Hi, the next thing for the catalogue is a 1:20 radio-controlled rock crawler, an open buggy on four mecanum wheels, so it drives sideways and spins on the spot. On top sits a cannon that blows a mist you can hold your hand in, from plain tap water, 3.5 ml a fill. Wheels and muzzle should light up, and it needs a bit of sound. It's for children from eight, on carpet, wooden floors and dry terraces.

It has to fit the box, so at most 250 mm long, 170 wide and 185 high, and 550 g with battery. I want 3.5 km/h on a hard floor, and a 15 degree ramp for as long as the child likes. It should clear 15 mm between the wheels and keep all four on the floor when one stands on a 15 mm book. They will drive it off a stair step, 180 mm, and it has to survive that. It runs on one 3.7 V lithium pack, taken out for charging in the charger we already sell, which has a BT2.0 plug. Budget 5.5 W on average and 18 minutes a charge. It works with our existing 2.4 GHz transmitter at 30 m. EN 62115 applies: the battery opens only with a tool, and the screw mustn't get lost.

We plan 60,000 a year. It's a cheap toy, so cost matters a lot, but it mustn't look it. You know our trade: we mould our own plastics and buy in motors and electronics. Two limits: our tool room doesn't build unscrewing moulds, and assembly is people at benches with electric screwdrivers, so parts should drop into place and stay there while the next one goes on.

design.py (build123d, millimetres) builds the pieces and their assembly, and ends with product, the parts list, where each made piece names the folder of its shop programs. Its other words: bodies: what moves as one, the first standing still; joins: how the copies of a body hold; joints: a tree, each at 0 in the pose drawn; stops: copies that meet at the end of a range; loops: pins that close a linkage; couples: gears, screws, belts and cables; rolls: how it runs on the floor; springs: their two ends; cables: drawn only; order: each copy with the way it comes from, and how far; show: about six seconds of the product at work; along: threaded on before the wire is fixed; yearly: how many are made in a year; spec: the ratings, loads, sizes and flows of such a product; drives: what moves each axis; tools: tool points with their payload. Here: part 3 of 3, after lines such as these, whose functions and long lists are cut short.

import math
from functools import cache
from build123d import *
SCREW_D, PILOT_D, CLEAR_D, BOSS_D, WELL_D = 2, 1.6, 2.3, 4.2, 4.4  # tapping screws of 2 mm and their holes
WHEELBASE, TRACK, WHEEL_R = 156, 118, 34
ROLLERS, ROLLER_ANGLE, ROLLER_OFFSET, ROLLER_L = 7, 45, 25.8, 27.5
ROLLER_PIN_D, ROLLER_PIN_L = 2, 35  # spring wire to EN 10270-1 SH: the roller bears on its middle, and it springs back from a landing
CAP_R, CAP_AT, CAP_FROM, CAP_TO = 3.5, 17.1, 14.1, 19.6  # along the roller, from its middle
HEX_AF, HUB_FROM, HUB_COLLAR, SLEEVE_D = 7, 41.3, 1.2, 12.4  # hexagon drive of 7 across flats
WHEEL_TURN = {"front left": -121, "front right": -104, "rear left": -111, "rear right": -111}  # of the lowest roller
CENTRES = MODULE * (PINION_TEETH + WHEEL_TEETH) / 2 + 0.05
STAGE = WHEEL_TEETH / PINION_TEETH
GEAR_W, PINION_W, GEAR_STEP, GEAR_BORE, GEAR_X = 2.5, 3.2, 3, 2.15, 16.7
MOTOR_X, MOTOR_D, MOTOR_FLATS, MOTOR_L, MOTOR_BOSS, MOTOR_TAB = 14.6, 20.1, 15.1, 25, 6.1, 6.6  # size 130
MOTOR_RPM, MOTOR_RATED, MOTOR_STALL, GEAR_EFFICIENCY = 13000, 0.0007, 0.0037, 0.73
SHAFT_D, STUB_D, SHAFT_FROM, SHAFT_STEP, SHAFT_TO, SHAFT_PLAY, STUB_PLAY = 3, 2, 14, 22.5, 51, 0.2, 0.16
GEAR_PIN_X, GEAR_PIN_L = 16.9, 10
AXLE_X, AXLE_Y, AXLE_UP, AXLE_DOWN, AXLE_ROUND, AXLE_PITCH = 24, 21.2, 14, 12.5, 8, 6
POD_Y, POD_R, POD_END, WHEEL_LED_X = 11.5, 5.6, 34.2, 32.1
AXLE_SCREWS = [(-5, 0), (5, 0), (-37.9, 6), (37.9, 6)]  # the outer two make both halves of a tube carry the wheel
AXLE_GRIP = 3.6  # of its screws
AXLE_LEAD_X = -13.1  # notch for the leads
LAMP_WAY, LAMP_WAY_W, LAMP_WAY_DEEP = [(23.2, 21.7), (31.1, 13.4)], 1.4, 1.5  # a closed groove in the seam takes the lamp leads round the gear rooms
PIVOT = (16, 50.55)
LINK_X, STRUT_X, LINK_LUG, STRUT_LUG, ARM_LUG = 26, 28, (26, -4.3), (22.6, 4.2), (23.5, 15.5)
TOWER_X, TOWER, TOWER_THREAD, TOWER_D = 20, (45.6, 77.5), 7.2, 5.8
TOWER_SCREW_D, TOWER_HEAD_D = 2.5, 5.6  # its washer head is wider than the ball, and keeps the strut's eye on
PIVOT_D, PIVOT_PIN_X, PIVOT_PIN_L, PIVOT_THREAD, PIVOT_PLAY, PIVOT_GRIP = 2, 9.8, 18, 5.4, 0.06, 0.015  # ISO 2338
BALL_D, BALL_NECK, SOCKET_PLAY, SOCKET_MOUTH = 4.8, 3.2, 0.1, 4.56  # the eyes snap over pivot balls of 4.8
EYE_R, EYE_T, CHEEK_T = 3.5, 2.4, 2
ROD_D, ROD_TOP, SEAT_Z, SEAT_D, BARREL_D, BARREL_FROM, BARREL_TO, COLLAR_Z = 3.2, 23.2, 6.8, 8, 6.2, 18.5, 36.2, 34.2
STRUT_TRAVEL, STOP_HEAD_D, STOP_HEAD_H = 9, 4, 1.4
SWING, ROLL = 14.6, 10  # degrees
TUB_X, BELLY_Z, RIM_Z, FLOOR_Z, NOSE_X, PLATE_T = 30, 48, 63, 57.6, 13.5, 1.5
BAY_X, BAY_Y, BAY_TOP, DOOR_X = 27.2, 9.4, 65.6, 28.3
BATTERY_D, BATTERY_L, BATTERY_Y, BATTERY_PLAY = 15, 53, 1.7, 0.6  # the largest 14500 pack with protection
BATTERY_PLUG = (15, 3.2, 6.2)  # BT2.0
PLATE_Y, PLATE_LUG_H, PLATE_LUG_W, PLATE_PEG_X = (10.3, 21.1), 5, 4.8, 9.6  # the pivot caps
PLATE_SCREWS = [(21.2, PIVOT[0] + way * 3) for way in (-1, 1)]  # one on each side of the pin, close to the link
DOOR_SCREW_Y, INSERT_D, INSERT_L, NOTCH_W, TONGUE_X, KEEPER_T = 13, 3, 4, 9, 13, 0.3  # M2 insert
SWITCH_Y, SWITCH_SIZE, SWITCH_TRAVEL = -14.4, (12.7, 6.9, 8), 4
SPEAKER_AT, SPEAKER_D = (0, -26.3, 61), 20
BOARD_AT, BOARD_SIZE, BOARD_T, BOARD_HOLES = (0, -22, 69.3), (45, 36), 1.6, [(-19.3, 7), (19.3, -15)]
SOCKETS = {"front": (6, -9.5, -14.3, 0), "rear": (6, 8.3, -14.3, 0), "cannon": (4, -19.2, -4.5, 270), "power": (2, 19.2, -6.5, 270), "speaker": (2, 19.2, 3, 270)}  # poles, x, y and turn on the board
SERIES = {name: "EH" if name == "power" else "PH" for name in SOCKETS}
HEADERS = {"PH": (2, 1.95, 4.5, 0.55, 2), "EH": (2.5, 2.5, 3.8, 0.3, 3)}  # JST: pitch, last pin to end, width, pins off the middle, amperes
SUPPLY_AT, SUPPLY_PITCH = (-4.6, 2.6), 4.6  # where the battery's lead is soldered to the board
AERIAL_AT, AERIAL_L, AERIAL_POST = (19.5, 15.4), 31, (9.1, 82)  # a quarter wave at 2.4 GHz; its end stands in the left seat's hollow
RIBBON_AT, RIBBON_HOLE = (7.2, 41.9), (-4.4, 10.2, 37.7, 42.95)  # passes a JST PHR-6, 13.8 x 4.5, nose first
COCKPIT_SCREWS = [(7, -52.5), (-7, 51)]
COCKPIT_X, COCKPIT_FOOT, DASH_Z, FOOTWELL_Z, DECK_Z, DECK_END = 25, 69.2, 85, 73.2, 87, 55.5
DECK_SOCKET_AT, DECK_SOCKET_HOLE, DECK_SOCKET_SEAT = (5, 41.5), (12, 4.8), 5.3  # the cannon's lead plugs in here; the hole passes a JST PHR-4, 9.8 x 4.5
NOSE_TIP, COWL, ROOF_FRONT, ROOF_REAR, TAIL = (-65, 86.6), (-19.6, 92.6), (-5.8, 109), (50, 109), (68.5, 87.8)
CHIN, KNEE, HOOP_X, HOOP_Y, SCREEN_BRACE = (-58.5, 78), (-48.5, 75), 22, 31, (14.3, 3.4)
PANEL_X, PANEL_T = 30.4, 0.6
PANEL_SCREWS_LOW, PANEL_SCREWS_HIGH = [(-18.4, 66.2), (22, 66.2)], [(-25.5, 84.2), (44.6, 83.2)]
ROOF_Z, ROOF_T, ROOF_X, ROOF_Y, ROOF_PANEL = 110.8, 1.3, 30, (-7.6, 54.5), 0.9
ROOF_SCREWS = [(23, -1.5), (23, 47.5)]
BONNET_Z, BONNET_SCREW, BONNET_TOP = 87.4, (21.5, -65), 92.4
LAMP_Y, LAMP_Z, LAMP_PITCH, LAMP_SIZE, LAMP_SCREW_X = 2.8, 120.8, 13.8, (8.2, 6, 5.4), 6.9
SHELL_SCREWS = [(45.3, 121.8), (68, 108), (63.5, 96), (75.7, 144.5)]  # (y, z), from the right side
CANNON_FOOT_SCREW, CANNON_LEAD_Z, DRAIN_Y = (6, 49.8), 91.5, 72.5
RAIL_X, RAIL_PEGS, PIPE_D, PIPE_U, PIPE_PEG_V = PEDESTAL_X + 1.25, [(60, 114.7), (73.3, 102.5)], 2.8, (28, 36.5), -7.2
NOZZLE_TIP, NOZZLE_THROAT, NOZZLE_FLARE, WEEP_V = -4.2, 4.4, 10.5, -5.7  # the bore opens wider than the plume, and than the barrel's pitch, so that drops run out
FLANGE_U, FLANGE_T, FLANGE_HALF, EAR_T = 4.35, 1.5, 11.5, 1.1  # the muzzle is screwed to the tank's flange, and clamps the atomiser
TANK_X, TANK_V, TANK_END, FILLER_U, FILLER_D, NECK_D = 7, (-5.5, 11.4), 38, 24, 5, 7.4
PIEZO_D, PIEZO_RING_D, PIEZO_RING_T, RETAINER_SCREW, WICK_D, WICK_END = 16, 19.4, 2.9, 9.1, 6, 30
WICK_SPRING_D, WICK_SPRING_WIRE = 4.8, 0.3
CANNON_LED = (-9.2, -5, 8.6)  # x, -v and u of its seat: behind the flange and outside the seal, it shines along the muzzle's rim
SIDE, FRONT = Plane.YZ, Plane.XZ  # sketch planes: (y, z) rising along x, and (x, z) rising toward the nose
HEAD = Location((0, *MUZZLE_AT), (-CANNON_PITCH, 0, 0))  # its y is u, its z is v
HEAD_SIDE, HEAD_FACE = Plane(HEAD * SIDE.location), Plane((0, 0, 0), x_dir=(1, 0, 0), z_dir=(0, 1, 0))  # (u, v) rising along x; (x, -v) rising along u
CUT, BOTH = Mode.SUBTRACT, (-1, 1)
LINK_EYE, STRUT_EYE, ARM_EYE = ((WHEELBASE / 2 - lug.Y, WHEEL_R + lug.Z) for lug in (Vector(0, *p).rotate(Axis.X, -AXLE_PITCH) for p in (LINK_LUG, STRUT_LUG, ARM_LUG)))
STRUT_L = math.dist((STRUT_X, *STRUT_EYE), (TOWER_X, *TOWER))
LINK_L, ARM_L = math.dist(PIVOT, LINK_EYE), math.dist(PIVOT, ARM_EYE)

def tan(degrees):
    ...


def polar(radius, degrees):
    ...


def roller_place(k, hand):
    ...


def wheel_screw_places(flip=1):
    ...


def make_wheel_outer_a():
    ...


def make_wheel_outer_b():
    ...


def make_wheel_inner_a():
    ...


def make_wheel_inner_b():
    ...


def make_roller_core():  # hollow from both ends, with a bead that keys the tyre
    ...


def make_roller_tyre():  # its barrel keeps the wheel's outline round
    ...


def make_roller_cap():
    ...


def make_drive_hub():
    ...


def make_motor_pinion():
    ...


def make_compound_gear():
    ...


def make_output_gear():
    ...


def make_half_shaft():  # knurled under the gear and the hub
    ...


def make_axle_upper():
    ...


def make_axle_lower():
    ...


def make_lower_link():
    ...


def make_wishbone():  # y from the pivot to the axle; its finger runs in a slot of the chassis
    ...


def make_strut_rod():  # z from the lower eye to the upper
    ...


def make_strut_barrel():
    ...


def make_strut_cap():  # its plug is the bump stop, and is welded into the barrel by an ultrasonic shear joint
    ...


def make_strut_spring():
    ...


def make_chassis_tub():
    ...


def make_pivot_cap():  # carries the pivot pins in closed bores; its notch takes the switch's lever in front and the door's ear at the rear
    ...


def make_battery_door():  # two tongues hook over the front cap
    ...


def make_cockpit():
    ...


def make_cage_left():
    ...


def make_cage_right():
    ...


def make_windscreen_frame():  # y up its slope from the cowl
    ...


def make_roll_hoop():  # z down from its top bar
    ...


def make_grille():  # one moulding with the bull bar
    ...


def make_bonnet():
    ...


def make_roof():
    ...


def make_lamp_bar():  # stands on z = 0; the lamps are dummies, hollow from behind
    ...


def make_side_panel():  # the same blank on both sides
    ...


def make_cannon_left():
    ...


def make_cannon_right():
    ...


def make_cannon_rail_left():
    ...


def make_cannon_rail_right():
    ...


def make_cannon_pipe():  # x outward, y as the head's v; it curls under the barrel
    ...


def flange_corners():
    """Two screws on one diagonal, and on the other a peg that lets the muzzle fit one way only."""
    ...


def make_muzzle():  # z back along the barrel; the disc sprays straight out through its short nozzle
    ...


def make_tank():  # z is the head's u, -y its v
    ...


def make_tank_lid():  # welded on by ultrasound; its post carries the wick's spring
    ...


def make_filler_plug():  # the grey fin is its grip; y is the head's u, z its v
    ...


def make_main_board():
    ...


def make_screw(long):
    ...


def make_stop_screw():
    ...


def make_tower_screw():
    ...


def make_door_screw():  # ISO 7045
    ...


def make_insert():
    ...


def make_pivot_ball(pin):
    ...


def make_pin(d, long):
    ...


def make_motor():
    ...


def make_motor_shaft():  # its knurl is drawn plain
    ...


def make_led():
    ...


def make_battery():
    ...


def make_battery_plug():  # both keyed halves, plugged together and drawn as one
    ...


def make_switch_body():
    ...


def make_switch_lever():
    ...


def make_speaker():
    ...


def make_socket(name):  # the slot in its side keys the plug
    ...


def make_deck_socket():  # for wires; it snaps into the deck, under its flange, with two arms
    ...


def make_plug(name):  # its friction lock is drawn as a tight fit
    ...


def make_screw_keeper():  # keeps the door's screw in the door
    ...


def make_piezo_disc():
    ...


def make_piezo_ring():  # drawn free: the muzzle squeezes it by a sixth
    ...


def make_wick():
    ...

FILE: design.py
def make_wick_spring():
    with BuildPart() as spring:
        with BuildSketch():
            Circle(WICK_SPRING_D / 2)
            Circle(WICK_SPRING_D / 2 - WICK_SPRING_WIRE, mode=CUT)
        extrude(amount=TANK_END - 0.8 - WICK_END)
    return spring.part


# ---------------------------------------------------------------- places

def facing(at, way, across=None):
    """The place at a point whose z points that way."""
    return Plane(at, x_dir=across, z_dir=way).location


ENDS = {"front": -1, "rear": 1}
CORNERS = {"front left": (1, -1), "front right": (-1, -1), "rear left": (1, 1), "rear right": (-1, 1)}  # signs of x and y
HANDS = {corner: -x * y for corner, (x, y) in CORNERS.items()}  # like hands on the diagonals
UP, DOWN, X = (0, 0, 1), (0, 0, -1), (1, 0, 0)
END_TURNS = [Rot(0, 0, 180), Rot(0, 0, 0)]
AXLES = [Location((0, end * WHEELBASE / 2, WHEEL_R), (0, 0, 90 + 90 * end)) * Rot(-AXLE_PITCH, 0, 0) for end in ENDS.values()]
TRAINS = [AXLES[y > 0] * facing((0, 0, 0), (-x * y, 0, 0), (0, -x * y, 0)) for x, y in CORNERS.values()]  # x toward the motor, z outward
WHEELS = [facing((x * TRACK / 2, y * WHEELBASE / 2, WHEEL_R), (x, 0, 0), (0, *polar(1, WHEEL_TURN[corner]))) for corner, (x, y) in CORNERS.items()]
ROLLER_PLACES = [wheel * roller_place(k, hand) for wheel, hand in zip(WHEELS, HANDS.values()) for k in range(ROLLERS)]
FLIP = Rot(180, 0, 0)


def at_corner(x, place, corner):
    return Vector(corner[0] * x, corner[1] * place[0], place[1])


def strut_place(corner):
    foot, head = at_corner(STRUT_X, STRUT_EYE, corner), at_corner(TOWER_X, TOWER, corner)
    way = (head - foot).normalized()
    return facing(foot, way, Vector(X) - way * way.X)


STRUTS = [strut_place(corner) for corner in CORNERS.values()]
LINKS = [facing(at_corner(LINK_X, PIVOT, c), X, at_corner(LINK_X, LINK_EYE, c) - at_corner(LINK_X, PIVOT, c)) for c in CORNERS.values()]
ARMS = [turn * Location((0, *PIVOT), (math.degrees(math.atan2(ARM_EYE[1] - PIVOT[1], ARM_EYE[0] - PIVOT[0])), 0, 0)) for turn in END_TURNS]
BALLS = [facing(at_corner(x, place, c), (c[0], 0, 0)) for x, place in ((LINK_X, LINK_EYE), (STRUT_X, STRUT_EYE), (LINK_X, PIVOT)) for c in CORNERS.values()]
BALLS += [axle * facing((0, *ARM_LUG), X) for axle in AXLES]
TOWER_BALLS = [facing(at_corner(TOWER_X, TOWER, c), (c[0], 0, 0)) for c in CORNERS.values()]
WHEEL_LEDS = [AXLES[y > 0] * facing((-x * y * WHEEL_LED_X, POD_Y, 0), (-x * y, 0, 0), UP) for x, y in CORNERS.values()]
BARREL = HEAD * HEAD_FACE.location
BOARD = Location(BOARD_AT)
BATTERY_PLUG_AT = (-0.5, -7.7, BELLY_Z + PLATE_T + BATTERY_PLUG[2] / 2 + 0.1)
DECK_SOCKET = Pos(*DECK_SOCKET_AT, DECK_Z - DECK_SOCKET_SEAT)
SWITCH = facing((0, SWITCH_Y, BELLY_Z + PLATE_T + SWITCH_SIZE[2]), DOWN, X)
ROOF_TOP = ROOF_Z + ROOF_T + ROOF_PANEL
SCREEN_SLOPE = math.degrees(math.atan2(ROOF_FRONT[1] - COWL[1], ROOF_FRONT[0] - COWL[0]))
SCREWS = {  # name: length, places
    "Wheel screw": (6, [wheel * facing((x, y, -2.6), DOWN) for wheel in WHEELS for x, y in wheel_screw_places()]),
    "Hub screw": (6, [wheel * Pos(0, 0, 1.5) for wheel in WHEELS]),
    "Axle screw": (8, [axle * facing((x, y, -AXLE_GRIP), DOWN) for axle in AXLES for x, y in AXLE_SCREWS]),
    "Clevis screw": (12, [ball * Pos(0, 0, BALL_D / 2 + CHEEK_T) for ball in BALLS[:8] + BALLS[12:]]),
    "Belly screw": (10, [facing((way * x, end * y, BELLY_Z), DOWN) for end in ENDS.values() for way in BOTH for x, y in PLATE_SCREWS]),
    "Board screw": (6, [BOARD * Pos(x, y, BOARD_T) for x, y in BOARD_HOLES]),
    "Cockpit screw": (6, [Pos(x, y, TOWER[1] + 1.6) for x, y in COCKPIT_SCREWS]),
    "Sill screw": (8, [facing((way * (PANEL_X + PANEL_T), *p), (way, 0, 0)) for way in (1, -1) for p in PANEL_SCREWS_LOW]),
    "Panel screw": (6, [facing((way * (PANEL_X + PANEL_T), *p), (way, 0, 0)) for way in (1, -1) for p in PANEL_SCREWS_HIGH]),
    "Roof screw": (6, [Pos(way * x, y, ROOF_Z + ROOF_T) for way in BOTH for x, y in ROOF_SCREWS]),
    "Bonnet screw": (8, [Pos(way * BONNET_SCREW[0], BONNET_SCREW[1], BONNET_TOP) for way in BOTH]),
    "Lamp screw": (6, [Pos(way * LAMP_SCREW_X, LAMP_Y, ROOF_TOP + 1.9) for way in BOTH]),
    "Cannon foot screw": (6, [facing((way * CANNON_FOOT_SCREW[0], CANNON_FOOT_SCREW[1], ROOF_TOP - ROOF_T), DOWN) for way in BOTH]),
    "Cannon screw": (6, [facing((-2.5, *p), (-1, 0, 0)) for p in SHELL_SCREWS]),
    "Retainer screw": (6, [BARREL * facing((x, y, FLANGE_U - EAR_T), DOWN) for x, y in flange_corners()[0]]),
}


def placed(piece, places):
    return [place * piece for place in places]


def screws(name):
    return placed(make_screw(SCREWS[name][0]), SCREWS[name][1])


def of_hand(hand):
    return [wheel for wheel, own in zip(WHEELS, HANDS.values()) if own == hand]


def sockets(*names):
    return [BOARD * Location((x, y, BOARD_T), (0, 0, turn)) for _, x, y, turn in map(SOCKETS.get, names)]


if __name__ == "__main__":
    assembly = Compound(children=[
        Location() * make_chassis_tub(),  # Chassis tub-1
        *placed(make_pivot_cap(), [turn * Pos(0, 0, BELLY_Z) for turn in END_TURNS]),  # Pivot cap
        Location((0, 0, BELLY_Z)) * make_battery_door(),  # Battery door-1
        Location((0, DOOR_SCREW_Y, BELLY_Z + PLATE_T)) * make_screw_keeper(),  # Screw keeper-1
        facing((0, DOOR_SCREW_Y, BELLY_Z + PLATE_T + KEEPER_T), DOWN) * make_insert(),  # Door insert-1
        facing((0, DOOR_SCREW_Y, BELLY_Z), DOWN) * make_door_screw(),  # Door screw-1
        facing((0, BATTERY_Y, BELLY_Z + PLATE_T + BATTERY_D / 2), X) * make_battery(),  # Battery-1
        Location(BATTERY_PLUG_AT) * make_battery_plug(),  # Battery plug-1
        SWITCH * make_switch_body(),  # Power switch-1
        SWITCH * make_switch_lever(),  # Power switch lever-1
        facing(SPEAKER_AT, DOWN, (-1, 0, 0)) * make_speaker(),  # Loudspeaker-1
        BOARD * make_main_board(),  # Main board-1
        *placed(make_socket("front"), sockets("front", "rear")),  # Axle socket
        *placed(make_socket("cannon"), sockets("cannon")),  # Cannon socket
        *placed(make_socket("power"), sockets("power")),  # Power socket
        *placed(make_socket("speaker"), sockets("speaker")),  # Speaker socket
        *placed(make_plug("front"), sockets("front", "rear")),  # Axle plug
        *placed(make_plug("cannon"), sockets("cannon") + [DECK_SOCKET]),  # Cannon plug
        *placed(make_plug("power"), sockets("power")),  # Power plug
        *placed(make_plug("speaker"), sockets("speaker")),  # Speaker plug
        Location() * make_cockpit(),  # Cockpit-1
        DECK_SOCKET * make_deck_socket(),  # Deck socket-1
        *placed(make_pin(PIVOT_D, PIVOT_PIN_L), [facing(at_corner(PIVOT_PIN_X, PIVOT, c), (c[0], 0, 0)) for c in CORNERS.values()]),  # Pivot pin
        *placed(make_wishbone(), ARMS),  # Wishbone
        *placed(make_lower_link(), LINKS),  # Lower link
        *placed(make_pivot_ball(PIVOT_D), BALLS),  # Pivot ball
        *placed(make_pivot_ball(TOWER_SCREW_D), TOWER_BALLS),  # Tower ball
        *placed(make_strut_rod(), STRUTS),  # Strut rod
        *placed(make_strut_barrel(), STRUTS),  # Strut barrel
        *placed(make_strut_cap(), [strut * Pos(0, 0, STRUT_L) for strut in STRUTS]),  # Strut cap
        *placed(make_strut_spring(), [strut * Pos(0, 0, SEAT_Z) for strut in STRUTS]),  # Strut spring
        *placed(make_stop_screw(), [strut * Pos(0, 0, ROD_TOP) for strut in STRUTS]),  # Strut stop screw
        *placed(make_axle_lower(), AXLES),  # Axle housing lower
        *placed(make_axle_upper(), AXLES),  # Axle housing upper
        *placed(make_motor(), [train * Pos(CENTRES, 0, MOTOR_X) for train in TRAINS]),  # Motor
        *placed(make_motor_shaft(), [train * Pos(CENTRES, 0, MOTOR_X) for train in TRAINS]),  # Motor shaft
        *placed(make_motor_pinion(), [train * Pos(CENTRES, 0, GEAR_X - 0.2) for train in TRAINS]),  # Motor pinion
        *placed(make_compound_gear(), [train * Pos(-CENTRES * k, 0, GEAR_X + GEAR_STEP * k) for train in TRAINS for k in (0, 1)]),  # Compound gear
        *placed(make_pin(STUB_D, GEAR_PIN_L), [train * Pos(-CENTRES, 0, GEAR_PIN_X) for train in TRAINS]),  # Gear pin
        *placed(make_output_gear(), [train * Pos(0, 0, GEAR_X + 2 * GEAR_STEP) for train in TRAINS]),  # Output gear
        *placed(make_half_shaft(), [train * Pos(0, 0, SHAFT_FROM) for train in TRAINS]),  # Half shaft
        *placed(make_led(), WHEEL_LEDS),  # Wheel LED
        *placed(make_drive_hub(), [wheel * Pos(0, 0, HUB_FROM - TRACK / 2) for wheel in WHEELS]),  # Drive hub
        *placed(make_wheel_outer_a(), of_hand(1)),  # Wheel outer A
        *placed(make_wheel_outer_b(), of_hand(-1)),  # Wheel outer B
        *placed(make_wheel_inner_a(), [wheel * FLIP for wheel in of_hand(1)]),  # Wheel inner A
        *placed(make_wheel_inner_b(), [wheel * FLIP for wheel in of_hand(-1)]),  # Wheel inner B
        *placed(make_roller_tyre(), ROLLER_PLACES),  # Roller tyre
        *placed(make_roller_core(), ROLLER_PLACES),  # Roller core
        *placed(make_pin(ROLLER_PIN_D, ROLLER_PIN_L), [roller * Pos(0, 0, -ROLLER_PIN_L / 2) for roller in ROLLER_PLACES]),  # Roller pin
        *placed(make_roller_cap(), [roller * turn * Pos(0, 0, CAP_AT) for roller in ROLLER_PLACES for turn in (Rot(0, 0, 0), FLIP)]),  # Roller cap
        Location() * make_cage_left(),  # Cage left-1
        Location() * make_cage_right(),  # Cage right-1
        Location((0, *COWL), (SCREEN_SLOPE, 0, 0)) * make_windscreen_frame(),  # Windscreen frame-1
        Location((0, HOOP_Y, ROOF_REAR[1])) * make_roll_hoop(),  # Roll hoop-1
        Location() * make_grille(),  # Grille-1
        Location() * make_bonnet(),  # Bonnet-1
        Location() * make_roof(),  # Roof-1
        Location((0, LAMP_Y, ROOF_TOP)) * make_lamp_bar(),  # Lamp bar-1
        *placed(make_side_panel(), [SIDE.offset(x).location for x in (PANEL_X, -PANEL_X - PANEL_T)]),  # Side panel
        Location() * make_cannon_left(),  # Cannon shell left-1
        Location() * make_cannon_right(),  # Cannon shell right-1
        Location() * make_cannon_rail_left(),  # Cannon rail left-1
        Location() * make_cannon_rail_right(),  # Cannon rail right-1
        *placed(make_cannon_pipe(), [HEAD * facing((0, u, 0), (0, -way, 0), (way, 0, 0)) for way in (1, -1) for u in PIPE_U]),  # Cannon pipe
        BARREL * make_muzzle(),  # Muzzle-1
        BARREL * facing(CANNON_LED, DOWN, (0, 1, 0)) * Pos(0, 0, -1) * make_led(),  # Cannon LED-1
        BARREL * make_tank(),  # Tank-1
        BARREL * make_tank_lid(),  # Tank lid-1
        BARREL * Pos(0, 0, FLANGE_U - PIEZO_RING_T / 2) * make_piezo_disc(),  # Piezo disc-1
        BARREL * Pos(0, 0, FLANGE_U - PIEZO_RING_T / 2) * make_piezo_ring(),  # Piezo gasket-1
        BARREL * make_wick(),  # Wick-1
        BARREL * Pos(0, 0, WICK_END) * make_wick_spring(),  # Wick spring-1
        HEAD * make_filler_plug(),  # Filler plug-1
        *screws("Wheel screw"),  # Wheel screw
        *screws("Hub screw"),  # Hub screw
        *screws("Axle screw"),  # Axle screw
        *screws("Clevis screw"),  # Clevis screw
        *placed(make_tower_screw(), [ball * Pos(0, 0, BALL_D / 2) for ball in TOWER_BALLS]),  # Tower screw
        *screws("Belly screw"),  # Belly screw
        *screws("Board screw"),  # Board screw
        *screws("Cockpit screw"),  # Cockpit screw
        *screws("Sill screw"),  # Sill screw
        *screws("Panel screw"),  # Panel screw
        *screws("Roof screw"),  # Roof screw
        *screws("Bonnet screw"),  # Bonnet screw
        *screws("Lamp screw"),  # Lamp screw
        *screws("Cannon foot screw"),  # Cannon foot screw
        *screws("Cannon screw"),  # Cannon screw
        *screws("Retainer screw"),  # Retainer screw
    ])


# ---------------------------------------------------------------- product

def made(name, material, finish):
    return {name: {"folder": name.lower().replace(" ", "_"), "material": material, "finish": finish}}


def some(name, numbers):
    return [f"{name}-{n}" for n in numbers]


def every(name, count):
    return some(name, range(1, count + 1))


def xyz(point):
    return [round(v, 3) for v in Vector(point)]


def spot(place, x=0, y=0, z=0):
    return xyz((place * Pos(x, y, z)).position)


def axis_of(place):
    return xyz(place.z_axis.direction)

def put(copies, way=None, travel=None, **more):
    return {"put": [copies] if isinstance(copies, str) else copies, **({"from": xyz(way), "travel": travel} if way is not None else {}), **more}


def drive_in(name, numbers=None, travel=25):
    """Screws of one name that all come from the same side."""
    numbers = list(numbers or range(1, len(SCREWS[name][1]) + 1))
    return put(some(name, numbers), axis_of(SCREWS[name][1][numbers[0] - 1]), travel)


BLACK, RED, GREY, SILVER = "#17171b plastic", "#e62a26 plastic", "#929294 plastic", "#c4c6c8 plastic"
POM, MOTOR = "acetal (POM)", "toy can motor FA-130, 3.7 V, 13000 rpm, 0.6 A rated, 1.8 A stalled, with knurled shaft and suppression capacitor"
SLIDE_SWITCH, ATOMISER = "slide switch SPDT, 3 A, 12.7 x 6.9, 4 mm travel, lever 4", "ultrasonic atomiser disc 16 mm, 110 kHz, 1.5 W, with silicone gasket"
pieces = {}
for names, material, finish in (
        (["Chassis tub", "Pivot cap", "Battery door", "Axle housing lower", "Axle housing upper", "Cage left", "Cage right", "Windscreen frame", "Roll hoop", "Grille", "Bonnet", "Roof",
          "Cannon shell left", "Cannon shell right"], "ABS", BLACK),
        (["Cockpit"], "ABS", GREY), (["Lamp bar", "Cannon rail left", "Cannon rail right", "Cannon pipe"], "ABS", SILVER), (["Tank", "Tank lid"], "ABS", "white plastic"),
        (["Wishbone", "Lower link"], "PA6", GREY), (["Drive hub"], "PA6", "white plastic"), (["Strut rod", "Strut barrel", "Strut cap"], "PA6", RED),
        (["Motor pinion", "Compound gear", "Output gear", "Roller cap"], POM, "#f6f2e6 plastic"), (["Roller tyre"], "TPE", "#f5372c plastic"), (["Roller core"], "PP", RED),
        (["Wheel outer A", "Wheel outer B", "Wheel inner A", "Wheel inner B"], "PC", "clear"), (["Muzzle"], "PC", "#e6e8f4 plastic"), (["Filler plug"], "silicone", "#b4b4b4 plastic"),
        (["Side panel"], "aluminium 5052-H32", "#17171b paint"), (["Half shaft"], "bolt steel 23MnB4", "nickel"), (["Strut spring", "Wick spring"], "stainless steel 304", "stainless steel"), (["Main board"], "FR4", "green")):
    for name in names:
        pieces |= made(name, material, finish)
pieces |= {name: {"bought": f"TAPPING {SCREW_D}x{long}", "finish": "blackened steel" if name == "Clevis screw" else "nickel"} for name, (long, _) in SCREWS.items()}
pieces |= {
    "Pivot pin": {"bought": f"ISO2338 {PIVOT_D}x{PIVOT_PIN_L}"}, "Gear pin": {"bought": f"ISO2338 {STUB_D}x{GEAR_PIN_L}"},
    "Roller pin": {"bought": f"axle pin for models {ROLLER_PIN_D} x {ROLLER_PIN_L}, hard-drawn spring wire EN 10270-1 SH, nickel-coated, ends chamfered", "material": "spring steel", "finish": "nickel", "grams": 0.86},
    "Pivot ball": {"bought": f"flanged pivot ball {BALL_D} mm for models, bore 2", "material": "brass", "finish": "black nickel", "grams": 0.37},
    "Tower ball": {"bought": f"flanged pivot ball {BALL_D} mm for models, bore {TOWER_SCREW_D}", "material": "brass", "finish": "black nickel", "grams": 0.31},
    "Tower screw": {"bought": f"washer-head tapping screw {TOWER_SCREW_D} x 12", "material": "steel", "finish": "blackened steel", "grams": 0.66,
                    "threads": [{"male": True, "d": TOWER_SCREW_D, "pitch": -1.1, "from": [0, 0, 0], "to": [0, 0, -12]}]},
    "Door screw": {"bought": "ISO7045 M2x6", "finish": "nickel"}, "Door insert": {"bought": f"INSERT M2x{INSERT_L}"},
    "Strut stop screw": {"bought": "washer-head tapping screw 1.7 x 5", "material": "steel", "finish": "zinc steel", "grams": 0.18, "threads": [{"male": True, "d": 1.7, "pitch": -0.7, "from": [0, 0, 0], "to": [0, 0, -5]}]},
    "Motor": {"bought": MOTOR, "material": "steel", "finish": "zinc steel", "grams": 16.6}, "Motor shaft": {"bought": MOTOR, "material": "steel", "finish": "steel", "grams": 0.27},
    "Wheel LED": {"bought": "LED 3", "finish": "clear"}, "Cannon LED": {"bought": "LED 3", "finish": "clear"},
    "Battery": {"bought": "lithium-ion battery pack 14500, 3.7 V 0.5 Ah, 20 C, with a protection circuit (12 A) that reads its thermistor", "material": "steel", "finish": "blue plastic", "grams": 19},
    "Screw keeper": {"bought": "nylon retaining washer for captive screws of 2 mm, 4.2 x 0.3", "material": "PA6", "finish": "white plastic", "grams": 0.004},
    "Battery plug": {"bought": "keyed two-pole inline connector BT2.0, 9 A", "material": "PA6", "finish": "white plastic", "grams": 0.6},
    "Deck socket": {"bought": "snap-in panel socket for a JST PH plug, 4 poles, 2 A", "material": "PA6", "finish": "grey plastic", "grams": 0.35},
    "Power switch": {"bought": SLIDE_SWITCH, "material": "zinc steel", "finish": "zinc steel", "grams": 1.54}, "Power switch lever": {"bought": SLIDE_SWITCH, "material": "pom", "finish": "black plastic", "grams": 0.3},
    "Loudspeaker": {"bought": "small loudspeaker 20 x 4, 8 ohm, 0.5 W", "material": "zinc steel", "finish": "zinc steel", "grams": 2.5},
    "Piezo disc": {"bought": ATOMISER, "material": "stainless steel", "finish": "stainless steel", "grams": 0.6}, "Piezo gasket": {"bought": ATOMISER, "material": "silicone", "finish": "white rubber", "grams": 0.5},
    "Wick": {"bought": "cotton felt wick 6 mm", "material": "felt", "finish": "white", "grams": 0.1},
}
for name, place in (("Axle", "front"), ("Cannon", "cannon"), ("Power", "power"), ("Speaker", "speaker")):
    poles, series, amperes = SOCKETS[place][0], SERIES[place], HEADERS[SERIES[place]][4]
    pieces[f"{name} socket"] = {"bought": f"JST {series} header B{poles}B-{series}, {amperes} A", "material": "PA6", "finish": "white plastic", "grams": 0.07 * poles}
    pieces[f"{name} plug"] = {"bought": f"JST {series} plug {series}R-{poles}, {amperes} A", "material": "PA6", "finish": "white plastic", "grams": 0.07 * poles}

RATIO, BALL_RANGE = STAGE**3, {"tilt": [-20, 20], "lean": [-20, 20], "turn": [-12, 12]}  # of a free ball joint: in the car the struts' stops end the move sooner
bodies = {"chassis": ["Chassis tub-1"], "switch lever": ["Power switch lever-1"]}
joints = [{"name": "power", "type": "slide", "on": "chassis", "moves": "switch lever", "at": spot(SWITCH, z=SWITCH_SIZE[2]), "axis": X, "range": [0, SWITCH_TRAVEL]}]
joins, loops, couples, springs, drives, stops, tyres, wheel_steps, axle_steps, strut_steps = ([] for _ in range(10))
for e, (end, y) in enumerate(ENDS.items(), 1):
    pair = (2 * e - 1, 2 * e)
    bodies[f"{end} wishbone"] = [f"Wishbone-{e}"]
    bodies[f"{end} axle"] = [f"Axle housing lower-{e}", f"Axle housing upper-{e}", f"Clevis screw-{8 + e}", f"Pivot ball-{12 + e}", *some("Axle screw", range(4 * e - 3, 4 * e + 1)),
                             *[f"{name}-{n}" for name in ("Motor", "Gear pin", "Wheel LED") for n in pair], *[f"{name}-{n + k}" for name in ("Clevis screw", "Pivot ball") for n in pair for k in (0, 4)]]
    joints += [{"name": f"{end} swing", "type": "hinge", "on": "chassis", "moves": f"{end} wishbone", "at": [0, y * PIVOT[0], PIVOT[1]], "axis": [y, 0, 0], "range": [0, SWING], "holds_by": "load"},  # the struts' springs hold it against the load
               {"name": f"{end} roll", "type": "ball", "on": f"{end} wishbone", "moves": f"{end} axle", "at": spot(BALLS[11 + e]), "axis": [0, 1, 0],
                "range": {"turn": [-ROLL, ROLL], "tilt": [-7, 7], "lean": [-3, 3]}, "after": {f"{end} swing": SWING / 2}, "lifted": True}]
    steps, up = [put(f"Axle housing lower-{e}")], axis_of(AXLES[e - 1])
    for n in pair:
        out, side = axis_of(TRAINS[n - 1]), TRAINS[n - 1].x_axis.direction
        steps += [{"group": f"motor {n}", "steps": [put([f"Motor-{n}", f"Motor shaft-{n}"]), put(f"Motor pinion-{n}", out, 12)]},
                  {"group": f"shaft {n}", "steps": [put(f"Half shaft-{n}"), put(f"Output gear-{n}", -Vector(out), 20), put(f"Compound gear-{2 * n - 1}", -Vector(out), 12), put(f"Drive hub-{n}", out, 14)]},
                  {"group": f"lay gear {n}", "steps": [put(f"Gear pin-{n}"), put(f"Compound gear-{2 * n}", out, 12)]},
                  {"group": f"train {n}", "steps": [put(f"@shaft {n}"), put(f"@motor {n}", side, 20), put(f"@lay gear {n}", -side, 20)]},
                  put(f"@train {n}", up, 30), put(f"Wheel LED-{n}", up, 20)]
    steps += [put(f"Axle housing upper-{e}", up, 30), drive_in("Axle screw", range(4 * e - 3, 4 * e + 1)),
              {"group": f"{end} wishbone", "steps": [put(f"Wishbone-{e}"), put(f"Pivot ball-{12 + e}", X, 8)]}, put(f"@{end} wishbone", up, 15), drive_in("Clevis screw", [8 + e])]
    axle_steps.append({"group": f"{end} axle", "steps": steps})

for n, (name, corner) in enumerate(CORNERS.items(), 1):
    axle, train, strut, wheel = name.split()[0] + " axle", TRAINS[n - 1], STRUTS[n - 1], WHEELS[n - 1]
    out, up = axis_of(train), axis_of(strut)
    outer, inner = (f"Wheel {half} {'A' if HANDS[name] > 0 else 'B'}-{(n + 1) // 2}" for half in ("outer", "inner"))
    rollers = range(ROLLERS * (n - 1) + 1, ROLLERS * n + 1)
    # the drive
    bodies[f"{name} wheel"] = [outer, inner, f"Drive hub-{n}", f"Half shaft-{n}", f"Output gear-{n}", f"Hub screw-{n}", *some("Wheel screw", range(3 * n - 2, 3 * n + 1)),
                               *some("Roller pin", rollers), *some("Roller cap", range(2 * rollers[0] - 1, 2 * rollers[-1] + 1))]
    bodies |= {f"{name} second gear": [f"Compound gear-{2 * n}"], f"{name} first gear": [f"Compound gear-{2 * n - 1}"], f"{name} rotor": [f"Motor shaft-{n}", f"Motor pinion-{n}"]}
    chain = [("wheel", 0, f"Output gear-{n}"), ("second gear", -CENTRES, f"Compound gear-{2 * n}"), ("first gear", 0, f"Compound gear-{2 * n - 1}"), ("rotor", CENTRES, f"Motor pinion-{n}")]
    joints += [{"name": f"{name} {part}", "type": "hinge", "on": axle, "moves": f"{name} {part}", "at": spot(train, x, 0, GEAR_X + GEAR_STEP), "axis": X} for part, x, _ in chain]
    couples += [{"follows": f"{name} {b[0]}", "drive": f"{name} {a[0]}", "ratio": -STAGE, "between": [b[2], a[2]]} for a, b in zip(chain, chain[1:])]
    drives.append({"joint": f"{name} wheel", "by": [f"Motor-{n}", f"Motor shaft-{n}"],
                   "rated": round(MOTOR_RATED * RATIO * GEAR_EFFICIENCY, 3), "peak": round(MOTOR_STALL * RATIO * GEAR_EFFICIENCY, 3), "speed": round(MOTOR_RPM / RATIO * 6)})
    joins += [[f"Motor pinion-{n}", f"Motor shaft-{n}", "press"], [f"Output gear-{n}", f"Half shaft-{n}", "press"], [f"Drive hub-{n}", f"Half shaft-{n}", "press"]]
    tyres.append([f"{name} wheel", *some("Roller tyre", rollers)])
    # the rollers
    steps = [put(inner)]
    for k in rollers:
        place, caps = ROLLER_PLACES[k - 1], some("Roller cap", (2 * k - 1, 2 * k))
        bodies[f"roller {k}"] = [f"Roller tyre-{k}", f"Roller core-{k}"]
        joints.append({"name": f"roller {k}", "type": "hinge", "on": f"{name} wheel", "moves": f"roller {k}", "at": spot(place), "axis": axis_of(place)})
        joins += [[f"Roller tyre-{k}", f"Roller core-{k}", "overmould"], *[[cap, f"Roller pin-{k}", "press"] for cap in caps]]  # the caps are only pushed on: the wheel's lugs keep them there
        way = Vector(axis_of(place))
        steps.append({"group": f"roller {k}", "steps": [put(f"Roller core-{k}"), put(f"Roller tyre-{k}", way, 30), put(f"Roller pin-{k}", way, 36), put(caps[0], way, 8), put(caps[1], -way, 8)]})
    steps.append(put([f"@roller {k}" for k in rollers], out, 40))  # all seven at once, from a jig
    wheel_steps += [{"group": f"{name} wheel", "steps": steps + [put(outer, out, 30), drive_in("Wheel screw", range(3 * n - 2, 3 * n + 1))]}, put(f"@{name} wheel", out, 30), drive_in("Hub screw", [n])]
    # the link and the strut
    bodies |= {f"{name} link": [f"Lower link-{n}"], f"{name} barrel": [f"Strut barrel-{n}", f"Strut cap-{n}"], f"{name} rod": [f"Strut rod-{n}", f"Strut stop screw-{n}", f"Strut spring-{n}"]}
    joints += [{"name": f"{name} link", "type": "ball", "on": "chassis", "moves": f"{name} link", "at": spot(LINKS[n - 1]), "axis": xyz(LINKS[n - 1].x_axis.direction), "range": BALL_RANGE},
               {"name": f"{name} strut eye", "type": "ball", "on": "chassis", "moves": f"{name} barrel", "at": spot(strut, z=STRUT_L), "axis": up, "range": BALL_RANGE},
               {"name": f"{name} strut", "type": "slide", "on": f"{name} barrel", "moves": f"{name} rod", "at": spot(strut, z=ROD_TOP - 2), "axis": up, "range": [0, STRUT_TRAVEL]}]
    loops += [{"between": [f"{name} link", axle], "type": "ball", "at": spot(LINKS[n - 1], LINK_L)}, {"between": [f"{name} rod", axle], "type": "ball", "at": spot(strut)}]
    stops += [{"joint": f"{name} strut", "at": 0, "between": [f"Strut stop screw-{n}", f"Strut barrel-{n}"]}, {"joint": f"{name} strut", "at": STRUT_TRAVEL, "between": [f"Strut stop screw-{n}", f"Strut cap-{n}"]}]
    springs.append({"copy": f"Strut spring-{n}", "from": [f"{name} rod", spot(strut, z=SEAT_Z)], "to": [f"{name} barrel", spot(strut, z=COLLAR_Z)]})
    rear = corner[1] > 0
    above = Vector(axis_of(AXLES[rear]))
    joins += [[f"Strut cap-{n}", f"Strut barrel-{n}", "weld"], [f"Pivot pin-{n}", f"Pivot cap-{1 + rear}", "press"]]
    axle_steps[rear]["steps"] += [{"group": f"{name} link", "steps": [put(f"Lower link-{n}"), put(some("Pivot ball", (n, 8 + n)), out, 8)]}, put(f"@{name} link", -above, 15), drive_in("Clevis screw", [n])]
    strut_steps += [{"group": f"{name} strut", "steps": [put(f"Strut rod-{n}"), put(f"Strut spring-{n}", up, 30), put(f"Strut barrel-{n}", up, 20), put(f"Strut stop screw-{n}", up, 20), put(f"Strut cap-{n}", up, 8),
                                                        put([f"Pivot ball-{4 + n}", f"Tower ball-{n}"], strut.x_axis.direction, 8)]},
                    put(f"@{name} strut", path=[xyz(above * 4.4), xyz(above * 2.4 + Vector(out) * 1.2), xyz(Vector(out) * 15)]), drive_in("Clevis screw", [4 + n]), put(f"Tower screw-{n}", out, 25)]

AXIS_U, AXIS_V = Vector(axis_of(BARREL)), Vector(axis_of(HEAD))
LEFT, RIGHT = X, (-1, 0, 0)
joins += [["Loudspeaker-1", "Chassis tub-1", "glue"], ["Door insert-1", "Chassis tub-1", "press"], ["Screw keeper-1", "Door screw-1", "press"], ["Deck socket-1", "Cockpit-1", "snap"], ["Cannon plug-2", "Deck socket-1", "press"],
          *[[member, side, "glue"] for member in ("Windscreen frame-1", "Roll hoop-1") for side in ("Cage left-1", "Cage right-1")],
          ["Tank lid-1", "Tank-1", "weld"], ["Filler plug-1", "Tank-1", "press"], ["Cannon LED-1", "Tank-1", "glue"],
          ["Cannon rail left-1", "Cannon shell left-1", "glue"], ["Cannon rail right-1", "Cannon shell right-1", "glue"],
          *[[f"Cannon pipe-{n}", f"Cannon shell {'left' if n < 3 else 'right'}-1", "glue"] for n in range(1, 5)]]
PLUGS = [(name, n) for name, count in (("Axle", 2), ("Cannon", 1), ("Power", 1), ("Speaker", 1)) for n in range(1, count + 1)]
for name, n in PLUGS:
    joins += [[f"{name} socket-{n}", "Main board-1", "solder"], [f"{name} plug-{n}", f"{name} socket-{n}", "press"]]

order = [put("Chassis tub-1"), put("Door insert-1", DOWN, 8), put(["Power switch-1", "Power switch lever-1"], DOWN, 20)]
for e, (end, y) in enumerate(ENDS.items(), 1):  # the pins make axle, arms and cap one frame; its pegs find the tub, which lies on its back
    axle_steps[e - 1]["steps"] += [put(f"Pivot cap-{e}", (0, -y, 0), 15), put(f"Pivot pin-{2 * e - 1}", LEFT, 22), put(f"Pivot pin-{2 * e}", RIGHT, 22)]
    order += [axle_steps[e - 1], put(f"@{end} axle", DOWN, 45), drive_in("Belly screw", range(4 * e - 3, 4 * e + 1))]
order += [
    *strut_steps,
    put("Loudspeaker-1", UP, 20),
    {"group": "board", "steps": [put("Main board-1"), put([f"{name} socket-{n}" for name, n in PLUGS], UP, 10)]}, put("@board", UP, 30), drive_in("Board screw"),
    put([f"{name} plug-{n}" for name, n in PLUGS], UP, 12),  # each hangs on its lead; that of the deck socket reaches while the cockpit is held 40 above its place
    {"group": "cockpit", "steps": [put("Cockpit-1"), put("Deck socket-1", UP, 10)]}, put("@cockpit", UP, 40), drive_in("Cockpit screw"),
    {"group": "cage", "steps": [put("Cage left-1"), put("Windscreen frame-1", RIGHT, 15), put("Roll hoop-1", RIGHT, 15), put("Cage right-1", RIGHT, 30), put("Grille-1", UP, 15),
                                put("Bonnet-1", path=[[0, -6, 0.8], [0, 0, 15]], turn={"at": [0, *COWL], "axis": X, "angle": -8}), drive_in("Bonnet screw")]},
    put("@cage", UP, 60),
    put("Side panel-1", LEFT, 10), drive_in("Sill screw", (1, 2)), drive_in("Panel screw", (1, 2)), put("Side panel-2", RIGHT, 10), drive_in("Sill screw", (3, 4)), drive_in("Panel screw", (3, 4)),
    {"group": "tank", "steps": [put("Tank-1"), put("Wick-1", AXIS_U, 36), put("Wick spring-1", AXIS_U, 15), put("Tank lid-1", AXIS_U, 10), put("Cannon LED-1", AXIS_U, 10)]},
    {"group": "atomiser", "steps": [put("Muzzle-1"), put(["Piezo disc-1", "Piezo gasket-1"], AXIS_U, 10), put("@tank", AXIS_U, 10), drive_in("Retainer screw")]},
    {"group": "cannon", "steps": [put("Cannon shell left-1"), put("@atomiser", RIGHT, 35), put("Cannon shell right-1", RIGHT, 25), drive_in("Cannon screw"),
                                  put(["Cannon rail left-1", "Cannon pipe-1", "Cannon pipe-2"], LEFT, 12), put(["Cannon rail right-1", "Cannon pipe-3", "Cannon pipe-4"], RIGHT, 12), put("Filler plug-1", AXIS_V, 12)]},
    {"group": "roof", "steps": [put("Roof-1"), put("Lamp bar-1", UP, 10), drive_in("Lamp screw"), put("@cannon", (0, 1, 0), 35), drive_in("Cannon foot screw")]},
    put("@roof", UP, 40), drive_in("Roof screw"), put("Cannon plug-2", UP, 8),
    *wheel_steps,
    put("Battery-1", DOWN, 25), put("Battery plug-1", DOWN, 15),
    {"group": "door", "steps": [put("Battery door-1"), put("Screw keeper-1", UP, 5)]},
    put("@door", path=[[0, 3, -1.5], [0, 0, -15]], turn={"at": [0, -PLATE_Y[0], BELLY_Z + PLATE_T], "axis": X, "angle": -20}), put("Door screw-1", DOWN, 25),
]


def lead(d, colour, way):
    """A wire through places (body, point), bent at each to three diameters and a little more."""
    points, through = [Vector(point) for _, point in way], []
    legs = [b - a for a, b in zip(points, points[1:])]
    wants = [0, *[3.1 * d * tan(a.get_angle(b) / 2) for a, b in zip(legs, legs[1:])], 0]
    for k, leg in enumerate(legs):
        share, ahead = min(1, leg.length / (wants[k] + wants[k + 1] + 1e-6)), leg.normalized()
        ends = [(way[k][0], points[k] + ahead * wants[k] * share), (way[k + 1][0], points[k + 1] - ahead * wants[k + 1] * share)]
        through += [[body, xyz(point), xyz(ahead)] for body, point in ends[:1 + ((ends[1][1] - ends[0][1]).length > 0.5)]]
    return {"d": d, "finish": f"{colour} plastic", "through": through}


def on(body, *points, place=Location()):
    return [(body, spot(place, *point)) for point in points]


def from_plug(name, pole, rise=3):
    """The start of a wire in its plug, and the bend above it."""
    along = (pole - (SOCKETS[name][0] + 1) / 2) * HEADERS[SERIES[name]][0]
    return on("chassis", *[(along, 0, z) for z in (8, 8 + rise)], place=sockets(name)[0])


# Supply. VBAT: the pack, 3.7 V, 10 A at most; the car takes 1.5 A mean, 3 A under load and 7.8 A with all four motors stalled.
#   It comes through a plug of 9 A, leads of 0.5 mm2 soldered to J7, a resettable fuse F1 (holds 4.5 A, trips at 9 A) and the load switch Q5 (35 A). The pack is charged outside the car.
#   The slide switch on J4 works Q5's gate, 40 uA, and so cuts every drive; the controller stops them when the signal is lost.
#   +2V8: regulator U5, 30 mA, for controller U1 and radio U2 with its wire aerial.
#   Front motors: double bridge U3 (4 A peak each) on J1, cores 1 to 4 of the front ribbon. Rear motors: U4 on J2, cores 1 to 4 of the rear ribbon.
#   Each motor has a shunt (R11 to R14), by which its bridge limits it to 1.8 A and U1 reads it. U1 switches off a motor that takes over 1 A for 1 s,
#   or over its rated 0.6 A for 30 s, and rests it for 30 s: a jammed wheel warms its motor by 1 K, and the others run on.
#   Wheel LEDs: Q2, cores 5 and 6 of each ribbon. Atomiser (Q1 and the tapped coil L1) and cannon LED (Q3): J3, the deck socket and the red lead. Loudspeaker: Q4 and J5. No brakes or encoders.
# A drop of hot-melt relieves each lead in its notch in the axles and the cannon, and holds the aerial in its channel; it is not drawn
THICK, CORE, THIN = 1.5, 0.9, 0.6
TAB_X, BOARD_TOP, SWITCH_PIN_Z = MOTOR_L - MOTOR_X + 2.4, BOARD_AT[2] + BOARD_T, BELLY_Z + PLATE_T + SWITCH_SIZE[2] + 3.2
cables = []
for colour, way, start in (("red", -1, (-25.5, -3.4, 51.5)), ("black", 1, (-25.5, -5.3, 54))):
    (x, y, z), half, pad = BATTERY_PLUG_AT, BATTERY_PLUG[0] / 2, (BOARD_AT[0] + SUPPLY_AT[0] + SUPPLY_PITCH * (way > 0), BOARD_AT[1] + SUPPLY_AT[1])
    low, high, turn, lane = z + 0.1 + 1.25 * way, BAY_TOP - 1.3, x + half + 5.7 - 0.9 * way, y + 0.1 - 0.8 * way
    fold = [(x + half, y, low), (turn, lane, low), (turn, lane, high), (pad[0], lane, high)]  # in the bay, so that the plug can be drawn out
    cables += [lead(THICK, colour, on("chassis", start, (-22.5, y, low), (x - half, y, low))), lead(THICK, colour, on("chassis", *fold, (*pad, high), (*pad, BOARD_AT[2])))]

for pole, colour in ((1, "red"), (2, "black")):  # the leads of switch and loudspeaker come round the board's left edge, away from the aerial
    k, edge, under = pole - 1, BOARD_SIZE[0] / 2 + 0.5, BOARD_AT[2] - 0.5
    round_edge = lambda y, name, rise: on("chassis", (9, y, under), (14, y, under), (edge, y, under - 2), (edge, y, BOARD_TOP + 8 + rise)) + from_plug(name, pole, rise)[::-1]
    pin, tab = (4.7 * k, SWITCH_Y), (SPEAKER_AT[0] + 2.4 * k - 1.2, SPEAKER_AT[1] - 6.3)
    cables.append(lead(THIN, colour, on("chassis", (*pin, SWITCH_PIN_Z), (*pin, SWITCH_PIN_Z + 2), (5 + 2.5 * k, SWITCH_Y - 2.8, SWITCH_PIN_Z + 2), (5 + 1.2 * k, -23 + 0.8 * k, under)) + round_edge(-23 + 0.8 * k, "power", 4 - 0.8 * k)))
    cables.append(lead(THIN, colour, on("chassis", (*tab, SPEAKER_AT[2] + 3.1), (*tab, 67), (4 + 1.2 * k, -24.6 - 0.8 * k, under)) + round_edge(-24.6 - 0.8 * k, "speaker", 2)))

x, y, post = BOARD_AT[0] + AERIAL_AT[0], BOARD_AT[1] + AERIAL_AT[1], AERIAL_POST[0]
cables.append(lead(THIN, "white", on("chassis", (x, y, BOARD_TOP), (x, y, BOARD_TOP + 2.7), (x, y + 5, BOARD_TOP + 0.4), (x, post, BOARD_TOP + 0.4), (x, post, BOARD_TOP + AERIAL_L - (post - y) - 0.3))))

for (end, y), axle in zip(ENDS.items(), AXLES):
    inside = lambda *points: on(f"{end} axle", *points, place=axle)
    (x0, y0), (x1, y1) = LAMP_WAY

    def to_lamp(way, k, z):
        """Along one side of the groove, and on to a leg of the LED."""
        off, part = 0.66 * k - 0.33, 0.8
        return [(way * (x0 + 0.43 * off), y0 + off, z), (way * (x0 + (x1 - x0) * part + 0.72 * off), y0 + (y1 - y0) * part + 0.7 * off, z), (way * (WHEEL_LED_X - 2.4), POD_Y + 0.25, 2.5 * k - 1.25)]

    branches = [[(AXLE_LEAD_X - 0.9, 15 + k, 2.6 + k), (AXLE_LEAD_X - 0.9, 4.2, 9.4 + k), (8, 4.2, 9.4 + k), *tail] for k, tail in (
        (1, [(TAB_X, -2, 10.4), (TAB_X, -6, MOTOR_TAB), (TAB_X, 1 - CENTRES, MOTOR_TAB)]), (0, [(TAB_X + 0.5, -4.6, 8), (TAB_X + 0.5, -5.6, -MOTOR_TAB), (TAB_X, 1 - CENTRES, -MOTOR_TAB)]))]
    branches += [[(AXLE_LEAD_X + 0.7, 16.2, 1.6), (-TAB_X + 0.6, 15.2, MOTOR_TAB), (-TAB_X + 0.3, CENTRES + 1, MOTOR_TAB)], [(AXLE_LEAD_X - 0.4, 16.2, 0.6), (-TAB_X - 0.4, 15.6, -MOTOR_TAB), (-TAB_X, CENTRES + 1, -MOTOR_TAB)]]
    branches += [[(AXLE_LEAD_X + 0.33 - 0.66 * k, y0 + 0.66 * k - 0.33, -0.4), *to_lamp(-1, k, -0.4)] for k in (0, 1)]
    for k, branch in enumerate(branches):
        x, (start, bend), (notch_x, notch_z) = y * RIBBON_AT[0] + k - 2.5, from_plug(end, k + 1), (AXLE_LEAD_X, 3.6 - k) if k < 4 else (branch[0][0], -0.4)
        aside = x - 12  # from the aerial
        over_board = on("chassis", (aside, -15, 81), (aside, -1, 70.2), (aside, 12, 70.2), (x, 35, 70.2), (x, RIBBON_AT[1], 70.2)) if y > 0 else on("chassis", (x, -RIBBON_AT[1], bend[1][2]))
        way = [start, bend, *over_board, *on("chassis", (x, y * RIBBON_AT[1], 58)), *inside((AXLE_LEAD_X - y * (k - 2.5), 34 + 0.5 * k, 3.6 - k), (notch_x, 25.5, notch_z), *branch)]
        cables.append(lead(CORE if k < 4 else THIN, "black", way))
    cables += [lead(THIN, "black", inside(*to_lamp(-1, k, -1.1)[::-1], *to_lamp(1, k, -1.1))) for k in (0, 1)]  # on to the second LED

for k in range(4):  # the red lead: two cores for the atomiser, two for the LED
    dx, pole, head = 0.65 * (1.5 - k), 2 * (1.5 - k), lambda *points: on("chassis", *points, place=HEAD)
    to_deck = on("chassis", (dx - 17, -15, 81), (dx - 17, -1, 70.2), (dx - 17, 20, 70.2), (dx - 17, 27, 81), (dx - 6, 33, 81)) + on("chassis", (pole, -5.5, -5.5), (pole, 0, -5.5), (pole, 0, -1.5), place=DECK_SOCKET)
    cables.append(lead(THIN, "red", from_plug("cannon", k + 1, 2 + 0.8 * (3 - k)) + to_deck))
    way = on("chassis", (pole, 0, 8), (pole, 0, 11.6), place=DECK_SOCKET) + on("chassis", (dx, 52, CANNON_LEAD_Z), (dx, 59.1, CANNON_LEAD_Z), (dx, 59.1, 115.6), (dx, 51.5, 117.5), (dx, 50.5, 126.6))
    (x, v, u), disc = CANNON_LED, FLANGE_U - PIEZO_RING_T / 2
    tail = head((dx - 0.65, 12, -10.6), (dx - 0.65, disc, -10.6), (dx - 0.65, disc, -PIEZO_D / 2)) if k < 2 else head((x + dx + 0.65, u + 5.2 + k, -8), (x, u + 5.2 + k, 2.5 * (k - 2.5) - v), (x, u + 5, 2.5 * (k - 2.5) - v))
    cables.append(lead(THIN, "red", way + tail))

product = {
    "name": "RC toy crawler with mecanum wheels and mist cannon",
    "yearly": 60000,
    "pieces": pieces, "bodies": bodies, "joins": joins, "joints": joints, "loops": loops, "stops": stops, "couples": couples, "springs": springs, "drives": drives, "cables": cables, "order": order,
    "rolls": {"along": [0, -1, 0], "wheels": tyres},  # it also runs sideways and spins on the spot, when its wheels turn against each other
    "tools": [{"on": "Tank-1", "at": spot(BARREL, z=(FLANGE_U + TANK_END) / 2), "payload_kg": 0.004}],  # a tank of water
    "show": [{"move": {"power": SWITCH_TRAVEL}, "seconds": 0.3}, {"light": True, "seconds": 0.3}, {"move": {"roll": 200}, "seconds": 1.3},
             {"move": {"front swing": 10, "rear swing": 10}, "seconds": 0.4},
             {"move": {"front roll.turn": 6, "rear roll.turn": -6}, "seconds": 0.5}, {"move": {"front roll.turn": -6, "rear roll.turn": 6}, "seconds": 0.7},
             {"move": {"front roll.turn": 0, "rear roll.turn": 0}, "seconds": 0.4}, {"move": {"front swing": SWING, "rear swing": SWING}, "seconds": 0.4}, {"move": {"front swing": 0, "rear swing": 0}, "seconds": 0.4},
             {"move": {"roll": 0}, "seconds": 1.3}],
    "spec": {"size": [152, 225, 165], "grams": 450, "volts": 3.7, "watts": 5.5, "run_hours": 0.3,
             "flows": [{"of": "air", "bar": 0, "in": spot(BARREL, z=FLANGE_U - PIEZO_RING_T - 0.3), "out": spot(BARREL, z=NOZZLE_TIP + 0.5), "bore": 4}]},
}
